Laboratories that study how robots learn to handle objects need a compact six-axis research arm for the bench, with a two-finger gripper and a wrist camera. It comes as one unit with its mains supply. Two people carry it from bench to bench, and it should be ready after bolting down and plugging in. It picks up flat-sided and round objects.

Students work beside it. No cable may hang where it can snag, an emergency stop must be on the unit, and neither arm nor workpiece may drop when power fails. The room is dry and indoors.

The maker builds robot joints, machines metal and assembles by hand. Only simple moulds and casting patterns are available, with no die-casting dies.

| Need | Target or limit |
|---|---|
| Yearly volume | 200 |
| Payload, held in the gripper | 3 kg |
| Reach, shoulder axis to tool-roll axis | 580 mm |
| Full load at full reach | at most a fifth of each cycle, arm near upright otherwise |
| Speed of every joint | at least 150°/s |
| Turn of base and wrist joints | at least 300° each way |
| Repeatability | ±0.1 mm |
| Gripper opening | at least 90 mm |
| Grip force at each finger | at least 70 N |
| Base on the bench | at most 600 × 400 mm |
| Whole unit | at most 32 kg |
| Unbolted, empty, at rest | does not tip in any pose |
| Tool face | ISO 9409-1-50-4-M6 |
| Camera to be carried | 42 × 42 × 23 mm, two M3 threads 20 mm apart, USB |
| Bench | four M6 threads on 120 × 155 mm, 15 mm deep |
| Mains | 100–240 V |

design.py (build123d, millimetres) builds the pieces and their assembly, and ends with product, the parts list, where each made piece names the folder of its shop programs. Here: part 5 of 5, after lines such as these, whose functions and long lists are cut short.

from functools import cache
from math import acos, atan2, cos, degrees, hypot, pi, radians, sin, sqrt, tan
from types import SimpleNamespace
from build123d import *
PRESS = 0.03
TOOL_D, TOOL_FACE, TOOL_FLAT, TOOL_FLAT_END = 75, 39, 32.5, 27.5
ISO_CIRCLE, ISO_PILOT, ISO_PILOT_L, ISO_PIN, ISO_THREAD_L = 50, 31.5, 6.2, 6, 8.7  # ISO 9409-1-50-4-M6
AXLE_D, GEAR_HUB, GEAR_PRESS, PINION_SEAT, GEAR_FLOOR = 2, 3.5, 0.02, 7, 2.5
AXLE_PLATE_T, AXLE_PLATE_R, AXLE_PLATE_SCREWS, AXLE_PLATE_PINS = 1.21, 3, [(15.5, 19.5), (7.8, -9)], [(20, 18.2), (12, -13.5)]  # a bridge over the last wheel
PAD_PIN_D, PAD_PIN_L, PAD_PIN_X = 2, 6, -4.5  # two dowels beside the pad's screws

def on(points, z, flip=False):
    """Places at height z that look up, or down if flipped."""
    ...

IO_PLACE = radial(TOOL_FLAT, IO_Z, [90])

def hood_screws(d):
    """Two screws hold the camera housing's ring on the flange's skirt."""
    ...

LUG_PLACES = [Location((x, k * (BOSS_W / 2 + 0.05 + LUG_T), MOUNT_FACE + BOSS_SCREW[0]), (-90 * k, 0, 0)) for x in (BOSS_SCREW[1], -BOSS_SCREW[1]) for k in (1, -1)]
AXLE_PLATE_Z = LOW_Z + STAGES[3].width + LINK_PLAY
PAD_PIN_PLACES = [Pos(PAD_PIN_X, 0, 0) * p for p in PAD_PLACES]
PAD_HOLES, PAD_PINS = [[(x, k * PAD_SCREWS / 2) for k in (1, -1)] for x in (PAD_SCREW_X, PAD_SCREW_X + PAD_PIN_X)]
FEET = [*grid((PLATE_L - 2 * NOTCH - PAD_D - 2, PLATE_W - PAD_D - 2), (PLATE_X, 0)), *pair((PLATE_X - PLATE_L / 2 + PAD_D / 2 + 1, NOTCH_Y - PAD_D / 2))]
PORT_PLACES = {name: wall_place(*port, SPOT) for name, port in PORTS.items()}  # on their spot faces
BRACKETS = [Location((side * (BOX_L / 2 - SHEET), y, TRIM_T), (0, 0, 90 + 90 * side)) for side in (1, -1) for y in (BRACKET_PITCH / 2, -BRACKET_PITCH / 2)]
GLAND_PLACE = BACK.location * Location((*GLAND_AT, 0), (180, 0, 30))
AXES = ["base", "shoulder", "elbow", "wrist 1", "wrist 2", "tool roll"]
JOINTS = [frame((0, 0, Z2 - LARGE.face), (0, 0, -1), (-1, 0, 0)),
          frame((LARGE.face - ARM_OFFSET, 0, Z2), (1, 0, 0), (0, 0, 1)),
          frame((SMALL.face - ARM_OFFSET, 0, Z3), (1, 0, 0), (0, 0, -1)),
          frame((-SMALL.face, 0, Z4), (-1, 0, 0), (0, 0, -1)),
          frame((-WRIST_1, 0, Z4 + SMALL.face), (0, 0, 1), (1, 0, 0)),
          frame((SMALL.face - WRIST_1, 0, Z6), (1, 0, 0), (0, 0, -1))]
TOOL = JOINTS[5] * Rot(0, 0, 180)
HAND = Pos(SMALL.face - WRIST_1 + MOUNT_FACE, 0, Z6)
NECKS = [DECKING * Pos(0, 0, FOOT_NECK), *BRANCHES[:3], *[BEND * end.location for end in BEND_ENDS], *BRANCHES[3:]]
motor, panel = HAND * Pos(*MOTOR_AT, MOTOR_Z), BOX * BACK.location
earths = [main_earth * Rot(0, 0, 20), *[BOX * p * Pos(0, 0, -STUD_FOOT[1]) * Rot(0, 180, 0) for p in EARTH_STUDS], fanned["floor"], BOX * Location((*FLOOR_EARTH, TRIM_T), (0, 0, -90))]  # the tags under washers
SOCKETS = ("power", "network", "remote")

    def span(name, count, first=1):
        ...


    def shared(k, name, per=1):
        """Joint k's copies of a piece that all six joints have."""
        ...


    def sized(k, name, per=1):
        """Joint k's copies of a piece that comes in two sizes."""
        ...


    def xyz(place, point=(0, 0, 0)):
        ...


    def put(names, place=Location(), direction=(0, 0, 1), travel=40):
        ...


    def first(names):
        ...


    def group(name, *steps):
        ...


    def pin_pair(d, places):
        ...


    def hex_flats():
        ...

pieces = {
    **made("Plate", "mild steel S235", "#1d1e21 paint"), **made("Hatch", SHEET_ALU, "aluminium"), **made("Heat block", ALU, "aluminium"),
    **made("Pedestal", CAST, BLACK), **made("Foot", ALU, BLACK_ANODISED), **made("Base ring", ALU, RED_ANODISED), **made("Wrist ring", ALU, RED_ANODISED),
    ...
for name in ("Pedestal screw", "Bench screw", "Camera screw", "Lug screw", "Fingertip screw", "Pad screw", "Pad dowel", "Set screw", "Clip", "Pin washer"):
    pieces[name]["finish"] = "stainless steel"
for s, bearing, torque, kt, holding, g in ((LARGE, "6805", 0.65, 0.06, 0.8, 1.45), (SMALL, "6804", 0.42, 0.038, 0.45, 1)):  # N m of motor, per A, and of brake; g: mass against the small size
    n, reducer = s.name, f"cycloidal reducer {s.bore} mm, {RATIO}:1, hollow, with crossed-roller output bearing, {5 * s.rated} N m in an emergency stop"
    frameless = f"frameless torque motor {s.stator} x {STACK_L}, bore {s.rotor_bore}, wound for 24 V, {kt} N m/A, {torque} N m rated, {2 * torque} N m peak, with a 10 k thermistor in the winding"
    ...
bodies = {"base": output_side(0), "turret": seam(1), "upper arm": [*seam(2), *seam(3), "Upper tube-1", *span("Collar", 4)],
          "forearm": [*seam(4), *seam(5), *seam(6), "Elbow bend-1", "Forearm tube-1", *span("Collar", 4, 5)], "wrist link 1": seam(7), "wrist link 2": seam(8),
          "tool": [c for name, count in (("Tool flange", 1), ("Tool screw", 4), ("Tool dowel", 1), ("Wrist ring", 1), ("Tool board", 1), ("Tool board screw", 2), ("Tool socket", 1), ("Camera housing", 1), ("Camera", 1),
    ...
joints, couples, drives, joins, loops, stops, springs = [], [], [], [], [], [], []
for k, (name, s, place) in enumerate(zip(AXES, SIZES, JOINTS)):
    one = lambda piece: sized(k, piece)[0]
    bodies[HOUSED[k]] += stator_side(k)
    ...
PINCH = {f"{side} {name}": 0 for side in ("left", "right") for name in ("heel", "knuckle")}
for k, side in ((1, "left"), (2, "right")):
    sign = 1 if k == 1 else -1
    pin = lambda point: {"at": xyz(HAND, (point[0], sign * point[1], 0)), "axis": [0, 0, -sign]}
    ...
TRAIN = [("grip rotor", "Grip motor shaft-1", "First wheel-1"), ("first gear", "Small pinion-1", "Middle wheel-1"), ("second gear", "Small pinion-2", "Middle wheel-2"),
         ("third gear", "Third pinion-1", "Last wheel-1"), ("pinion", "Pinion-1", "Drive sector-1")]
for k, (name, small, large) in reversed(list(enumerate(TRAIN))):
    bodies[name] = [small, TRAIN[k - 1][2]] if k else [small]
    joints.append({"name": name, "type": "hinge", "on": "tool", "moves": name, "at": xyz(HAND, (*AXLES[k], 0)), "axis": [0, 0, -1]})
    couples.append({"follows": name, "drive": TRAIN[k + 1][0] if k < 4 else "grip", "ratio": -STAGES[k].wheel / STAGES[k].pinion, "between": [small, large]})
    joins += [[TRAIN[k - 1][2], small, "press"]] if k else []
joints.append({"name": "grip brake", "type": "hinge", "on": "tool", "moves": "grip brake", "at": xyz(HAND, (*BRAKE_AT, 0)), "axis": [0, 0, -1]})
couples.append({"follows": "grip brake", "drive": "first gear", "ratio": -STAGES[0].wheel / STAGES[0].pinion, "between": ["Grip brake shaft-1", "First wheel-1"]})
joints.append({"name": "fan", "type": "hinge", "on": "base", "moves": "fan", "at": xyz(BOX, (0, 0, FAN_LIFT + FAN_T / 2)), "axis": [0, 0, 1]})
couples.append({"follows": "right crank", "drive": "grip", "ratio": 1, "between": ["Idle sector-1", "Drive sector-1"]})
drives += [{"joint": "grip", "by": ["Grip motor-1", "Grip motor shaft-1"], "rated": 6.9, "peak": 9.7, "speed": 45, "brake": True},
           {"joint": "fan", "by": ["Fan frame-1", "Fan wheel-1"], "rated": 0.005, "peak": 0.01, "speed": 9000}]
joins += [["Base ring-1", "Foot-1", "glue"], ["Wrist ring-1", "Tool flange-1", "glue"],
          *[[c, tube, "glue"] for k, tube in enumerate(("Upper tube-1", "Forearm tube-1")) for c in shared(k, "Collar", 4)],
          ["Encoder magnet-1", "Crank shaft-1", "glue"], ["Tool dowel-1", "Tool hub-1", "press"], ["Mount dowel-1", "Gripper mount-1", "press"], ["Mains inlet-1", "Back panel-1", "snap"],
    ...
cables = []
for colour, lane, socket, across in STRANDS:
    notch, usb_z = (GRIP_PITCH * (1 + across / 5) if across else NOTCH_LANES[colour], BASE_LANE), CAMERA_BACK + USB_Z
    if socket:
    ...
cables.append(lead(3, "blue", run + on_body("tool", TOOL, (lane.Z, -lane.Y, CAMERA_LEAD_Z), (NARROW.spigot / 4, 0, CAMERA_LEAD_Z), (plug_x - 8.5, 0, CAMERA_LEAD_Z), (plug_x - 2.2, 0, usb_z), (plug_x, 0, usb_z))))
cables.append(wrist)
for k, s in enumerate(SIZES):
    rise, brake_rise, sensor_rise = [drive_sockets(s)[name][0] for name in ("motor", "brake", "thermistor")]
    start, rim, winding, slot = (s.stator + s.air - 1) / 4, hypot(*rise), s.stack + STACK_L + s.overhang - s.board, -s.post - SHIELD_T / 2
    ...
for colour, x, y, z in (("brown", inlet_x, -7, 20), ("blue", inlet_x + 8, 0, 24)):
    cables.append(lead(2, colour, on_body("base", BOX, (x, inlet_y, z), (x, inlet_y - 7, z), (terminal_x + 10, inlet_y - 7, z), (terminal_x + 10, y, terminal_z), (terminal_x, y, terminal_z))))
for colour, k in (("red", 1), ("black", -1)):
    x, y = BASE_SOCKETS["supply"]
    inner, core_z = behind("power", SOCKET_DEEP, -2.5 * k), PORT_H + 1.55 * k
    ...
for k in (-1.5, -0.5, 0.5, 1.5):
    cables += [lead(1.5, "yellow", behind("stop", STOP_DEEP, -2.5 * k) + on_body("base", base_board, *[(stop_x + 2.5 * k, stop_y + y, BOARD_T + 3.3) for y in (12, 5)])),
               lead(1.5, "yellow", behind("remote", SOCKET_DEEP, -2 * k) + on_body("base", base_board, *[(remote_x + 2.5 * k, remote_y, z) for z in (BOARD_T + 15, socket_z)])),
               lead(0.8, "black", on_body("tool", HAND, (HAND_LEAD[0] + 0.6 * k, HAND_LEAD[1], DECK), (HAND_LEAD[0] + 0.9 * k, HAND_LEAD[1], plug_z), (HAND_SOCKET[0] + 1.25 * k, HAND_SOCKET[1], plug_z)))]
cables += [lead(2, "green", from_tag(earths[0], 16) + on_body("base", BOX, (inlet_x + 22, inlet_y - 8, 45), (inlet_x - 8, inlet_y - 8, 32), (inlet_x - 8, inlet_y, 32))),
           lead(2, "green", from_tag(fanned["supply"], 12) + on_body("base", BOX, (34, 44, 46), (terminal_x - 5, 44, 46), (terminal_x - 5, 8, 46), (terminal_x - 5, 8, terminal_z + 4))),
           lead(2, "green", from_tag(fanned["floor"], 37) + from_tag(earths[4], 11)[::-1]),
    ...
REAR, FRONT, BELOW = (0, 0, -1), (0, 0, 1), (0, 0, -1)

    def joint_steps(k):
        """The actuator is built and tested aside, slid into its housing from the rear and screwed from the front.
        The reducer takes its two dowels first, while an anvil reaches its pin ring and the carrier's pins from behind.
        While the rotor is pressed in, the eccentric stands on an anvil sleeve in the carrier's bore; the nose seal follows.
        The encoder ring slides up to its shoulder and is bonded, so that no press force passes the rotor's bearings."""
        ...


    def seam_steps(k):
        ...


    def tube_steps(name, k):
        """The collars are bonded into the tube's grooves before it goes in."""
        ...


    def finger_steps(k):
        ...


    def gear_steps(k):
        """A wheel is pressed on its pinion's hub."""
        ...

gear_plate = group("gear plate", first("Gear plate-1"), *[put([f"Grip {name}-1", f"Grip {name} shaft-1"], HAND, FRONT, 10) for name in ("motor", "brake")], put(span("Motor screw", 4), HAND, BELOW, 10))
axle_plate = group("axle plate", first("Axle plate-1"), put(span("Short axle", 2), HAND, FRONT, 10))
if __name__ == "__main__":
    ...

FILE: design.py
    gripper = group("gripper", first("Lower case-1"), put([*span("Lower bush", 2), *span("Root pin", 2), "Pinion bush-1", *span("Axle plate dowel", 2)], HAND, FRONT, 35),
                    put(["Long axle-1", *span("Cover dowel", 2), "Pinion-1"], HAND, BELOW, 25), put("Last wheel-1", HAND, FRONT, 20), axle_plate, put("@axle plate", HAND, FRONT, 20), put(span("Axle plate screw", 2), HAND, FRONT, 20),
                    *[step for k in (3, 1, 2) for step in (gear_steps(k), put(f"@{TRAIN[k][0]}", HAND, FRONT, 20))], gear_plate, put("@gear plate", HAND, FRONT, 20), put(span("Gear plate screw", 3), HAND, FRONT, 40),
                    finger_steps(1), put("@finger 1", HAND, FRONT, 45), finger_steps(2), put("@finger 2", HAND, FRONT, 45), put("Encoder magnet-1", HAND, FRONT, 10),
                    group("upper half", first("Upper case-1"), put(span("Upper bush", 2), HAND, BELOW, 25), put("Lead bush-1", HAND, BELOW, 8), put("Lead bush-2", HAND, FRONT, 15)), put("@upper half", HAND, FRONT, 30), put(span("Gripper screw", 3), HAND, FRONT, 35),
                    put("Drive sector-1", HAND, BELOW, 15), put("Idle sector-1", HAND, BELOW, 15), group("lower cover", first("Lower cover-1"), put("Pinion bush-2", HAND, FRONT, 8)),
                    put("@lower cover", HAND, BELOW, 10), put(span("Cover screw", 4, 5), HAND, BELOW, 15), put("Hand board-1", HAND, FRONT, 15), put(span("Hand board screw", 2), HAND, FRONT, 15),
                    put("Upper cover-1", HAND, FRONT, 10), put(span("Cover screw", 4), HAND, FRONT, 15))
    tool = group("tool flange", first("Tool flange-1"), put("Tool board-1", TOOL, REAR, 30), {"put": ["Cable tie-1"], "in_place": "tied"}, put(span("Tool board screw", 2), TOOL, REAR, 30), put("Tool socket-1", TOOL * IO_PLACE[0], FRONT, 15),
                 put("Wrist ring-1", TOOL, REAR, 15),
                 group("camera", first("Camera housing-1"), group("plugged camera", first("Camera-1"), put("Camera plug-1", TOOL, (-1, 0, 0), 10)), put("@plugged camera", TOOL, FRONT, 30), put(span("Camera screw", 2), TOOL, REAR, 15)), put("@camera", TOOL, REAR, 30),
                 *[put(f"Hood screw-{k + 1}", TOOL * p, FRONT, 10) for k, p in enumerate(hood_screws(TOOL_D))])
    pedestal = group("pedestal", first("Pedestal-1"), group("foot", first("Foot-1"), put("Foot dowel-1", direction=BELOW, travel=10)), put("@foot"),
                     *[put(names, direction=BELOW, travel=90) for names in (span("Foot screw", 6), "Braking resistor-1", span("Resistor screw", 2))],
                     *[put(f"{name.title()} {kind}-1", PORT_PLACES[name], FRONT, 30) for name, kind in (("network", "socket"), ("stop", "button"))],
                     put(["Power socket-1", "Power plug-1"], PORT_PLACES["power"], FRONT, 15), put(["Remote socket-1", "Bridging plug-1"], PORT_PLACES["remote"], FRONT, 15),
                     put(span("Socket nut", len(SOCKETS)), PORT_PLACES["power"], REAR, 15), put("Stop ring-1", PORT_PLACES["stop"], REAR, 30),
                     *[put(names, direction=BELOW, travel=90) for names in (span("Base post", 4), "Base board-1", span("Base board screw", 4))], put("Notch grip-7", direction=(0, 1, 0), travel=12), put("Base ring-1"))
    floor = group("box floor", first("Box floor-1"), put([*span("Supply post", 4), *span("Fan post", 4)], travel=10), put(span("Post screw", 8), direction=BELOW, travel=15),
                  put("Power supply-1", travel=70), put(span("Supply screw", 4), travel=60))
    earthed = lambda k, fixing="nut": [put(names, earths[k], FRONT, 15) for names in (shared(k, "Earth tag"), shared(k, "Earth washer"), shared(k, "Earth nut") if fixing == "nut" else fixing)]
    back = group("back panel", first("Back panel-1"), put(span("Clinch nut", 4), panel, FRONT, 10), put("Earth stud-1", panel, REAR, 20), put("Mains inlet-1", panel, REAR, 30), *earthed(0),
                 *[put(tag, panel, FRONT, 15) for tag in span("Earth tag", 3, 6)], *earthed(3))
    brackets = [step for k, place in enumerate(BRACKETS, 1) for step in (group(f"bracket {k}", first(f"Wall bracket-{k}"), put(f"Clinch nut-{k + 4}", travel=10)), put(f"@bracket {k}", place, (1, 0, 0), 20))]
    walls = group("box walls", first("Box wall-1"), *brackets, put("Earth weld stud-1", earths[1], FRONT, 15), *earthed(1), back, put("@back panel", travel=100), put(span("Panel screw", 4), panel, REAR, 15),
                  put("Gland-1", GLAND_PLACE, FRONT, 15), put("Gland nut-1", GLAND_PLACE, REAR, 15))
    trim = group("upper trim", first("Box trim-2"), put("Lid gasket-1", direction=BELOW, travel=10))
    lid = group("box lid", first("Box lid-1"), put([*span("Lid stud", 4), "Earth weld stud-2"], direction=BELOW, travel=15), *earthed(2), put(span("Lid post", 4), direction=BELOW, travel=15))
    mounted_computer = group("hatch", first("Hatch-1"), put(["Heat block-1", *span("Computer post", 4)], travel=10), put([*span("Hatch screw", 2, 5), *span("Computer post screw", 4)], direction=BELOW, travel=15),
                             put("Gap pad-1", travel=5), put("Computer-1", travel=20), put(span("Computer screw", 4), travel=15))
    mount = group("gripper mount", first("Gripper mount-1"), put("Mount dowel-1", TOOL, REAR, 15))
    order = [first("Plate-1"), put(span("Rubber foot", len(FEET)) + span("Bench spacer", 4), direction=BELOW, travel=10), put(span("Pedestal dowel", 2)),
             floor, put("@box floor"), put(span("Floor screw", 2), travel=100), *earthed(4, "Earth screw-1"), put("Box trim-1", travel=100), walls, put("@box walls", travel=100), put(span("Wall screw", 4), direction=BELOW),
             put(["Fan frame-1", "Fan wheel-1"]), put(span("Fan screw", 4), travel=60), trim, put("@upper trim"), lid, put("@box lid", travel=100), put(span("Box screw", 4), direction=BELOW),
             put(span("Handle", 2)), put(span("Handle screw", 4), travel=60), pedestal, put("@pedestal", travel=100), put(span("Pedestal screw", 4), travel=100),
             mounted_computer, put("@hatch", direction=BELOW, travel=45), put(span("Hatch screw", 4), direction=BELOW, travel=15), put(span("Bench screw", 4), travel=100),
             put("Cable cover-1", travel=60), put(span("Cable cover screw", 2), travel=60),
             joint_steps(0), put("@base"), *seam_steps(0), joint_steps(1), put("@shoulder", NECKS[1]), *seam_steps(1),
             tube_steps("Upper tube", 0), put("@Upper tube"), *seam_steps(2), joint_steps(2), put("@elbow"), *seam_steps(3),
             put("Elbow bend-1", JOINTS[2]), *seam_steps(4), tube_steps("Forearm tube", 1), put("@Forearm tube"), *seam_steps(5), joint_steps(3), put("@wrist 1"), *seam_steps(6),
             joint_steps(4), put("@wrist 2", JOINTS[3]), *seam_steps(7), joint_steps(5), put("@tool roll"), *seam_steps(8),
             *[put(names, JOINTS[k], REAR, 25) for k in range(6) for names in (shared(k, "Tube grip") + shared(k, "Notch grip"), sized(k, "cap"), shared(k, "Cap screw", 3))],
             put("Tool dowel-1", TOOL), tool, put("@tool flange", TOOL), put(span("Tool screw", 4), TOOL, FRONT, 50), mount, put("@gripper mount", TOOL), put(span("Mount screw", 4), TOOL), put("Boss dowel-1", TOOL, FRONT, 15),
             gripper, put("@gripper", TOOL), *[put(f"Lug screw-{k + 1}", TOOL * p, FRONT, 15) for k, p in enumerate(LUG_PLACES)]]

    RAISED, LOWERED = {"shoulder": -5, "elbow": -80, "wrist 1": -5}, {"shoulder": -33, "elbow": -88, "wrist 1": 31}
    product = {
        "name": "Six-axis research arm with gripper and wrist camera",
        "yearly": 200,
        "pieces": pieces, "bodies": bodies, "joins": joins, "joints": joints, "couples": couples, "loops": loops, "stops": stops, "springs": springs, "drives": drives, "cables": cables, "order": order,
        # The holes of these dowel pairs are placed closely, so that any axle plate fits any case, and any pad plate any fingertip; the hexagons' flats, to keep the fingers' backlash small
        "tolerances": {"Axle plate": pin_pair(AXLE_D + PRESS, on(AXLE_PLATE_PINS, AXLE_PLATE_T)), "Lower case": pin_pair(AXLE_D - 0.02, on(AXLE_PLATE_PINS, AXLE_PLATE_Z)),
                       "Fingertip": pin_pair(PAD_PIN_D + PRESS, PAD_PIN_PLACES), "Pad plate": pin_pair(PAD_PIN_D - 0.02, on(PAD_PINS, 0)), "Crank shaft": hex_flats()},
        "stands": False, "mounted": [*span("Bench spacer", 4), *span("Bench screw", 4)],
        "tools": [{"on": "Tool flange-1", "at": xyz(TOOL, (0, 0, TOOL_FACE)), "payload_kg": 3}],
        "show": [{"move": {"base": -45, **RAISED, "wrist 2": 90, **PINCH}, "seconds": 1.4}, {"move": LOWERED, "seconds": 0.6}, {"move": {"grip": 45, **PINCH}, "seconds": 1}, {"move": RAISED, "seconds": 0.6},
                 {"move": {"base": -160, "tool roll": 90}, "seconds": 1.1}, {"move": LOWERED, "seconds": 0.6}, {"move": {"grip": 0, **PINCH}, "seconds": 1},
                 {"move": dict.fromkeys(AXES, 0), "seconds": 1.6}],
        "spec": {"grams": 27500, "volts": 230, "watts": 600, "mates": [["Tool flange-1", f"PCD {ISO_CIRCLE}"]]},
    }
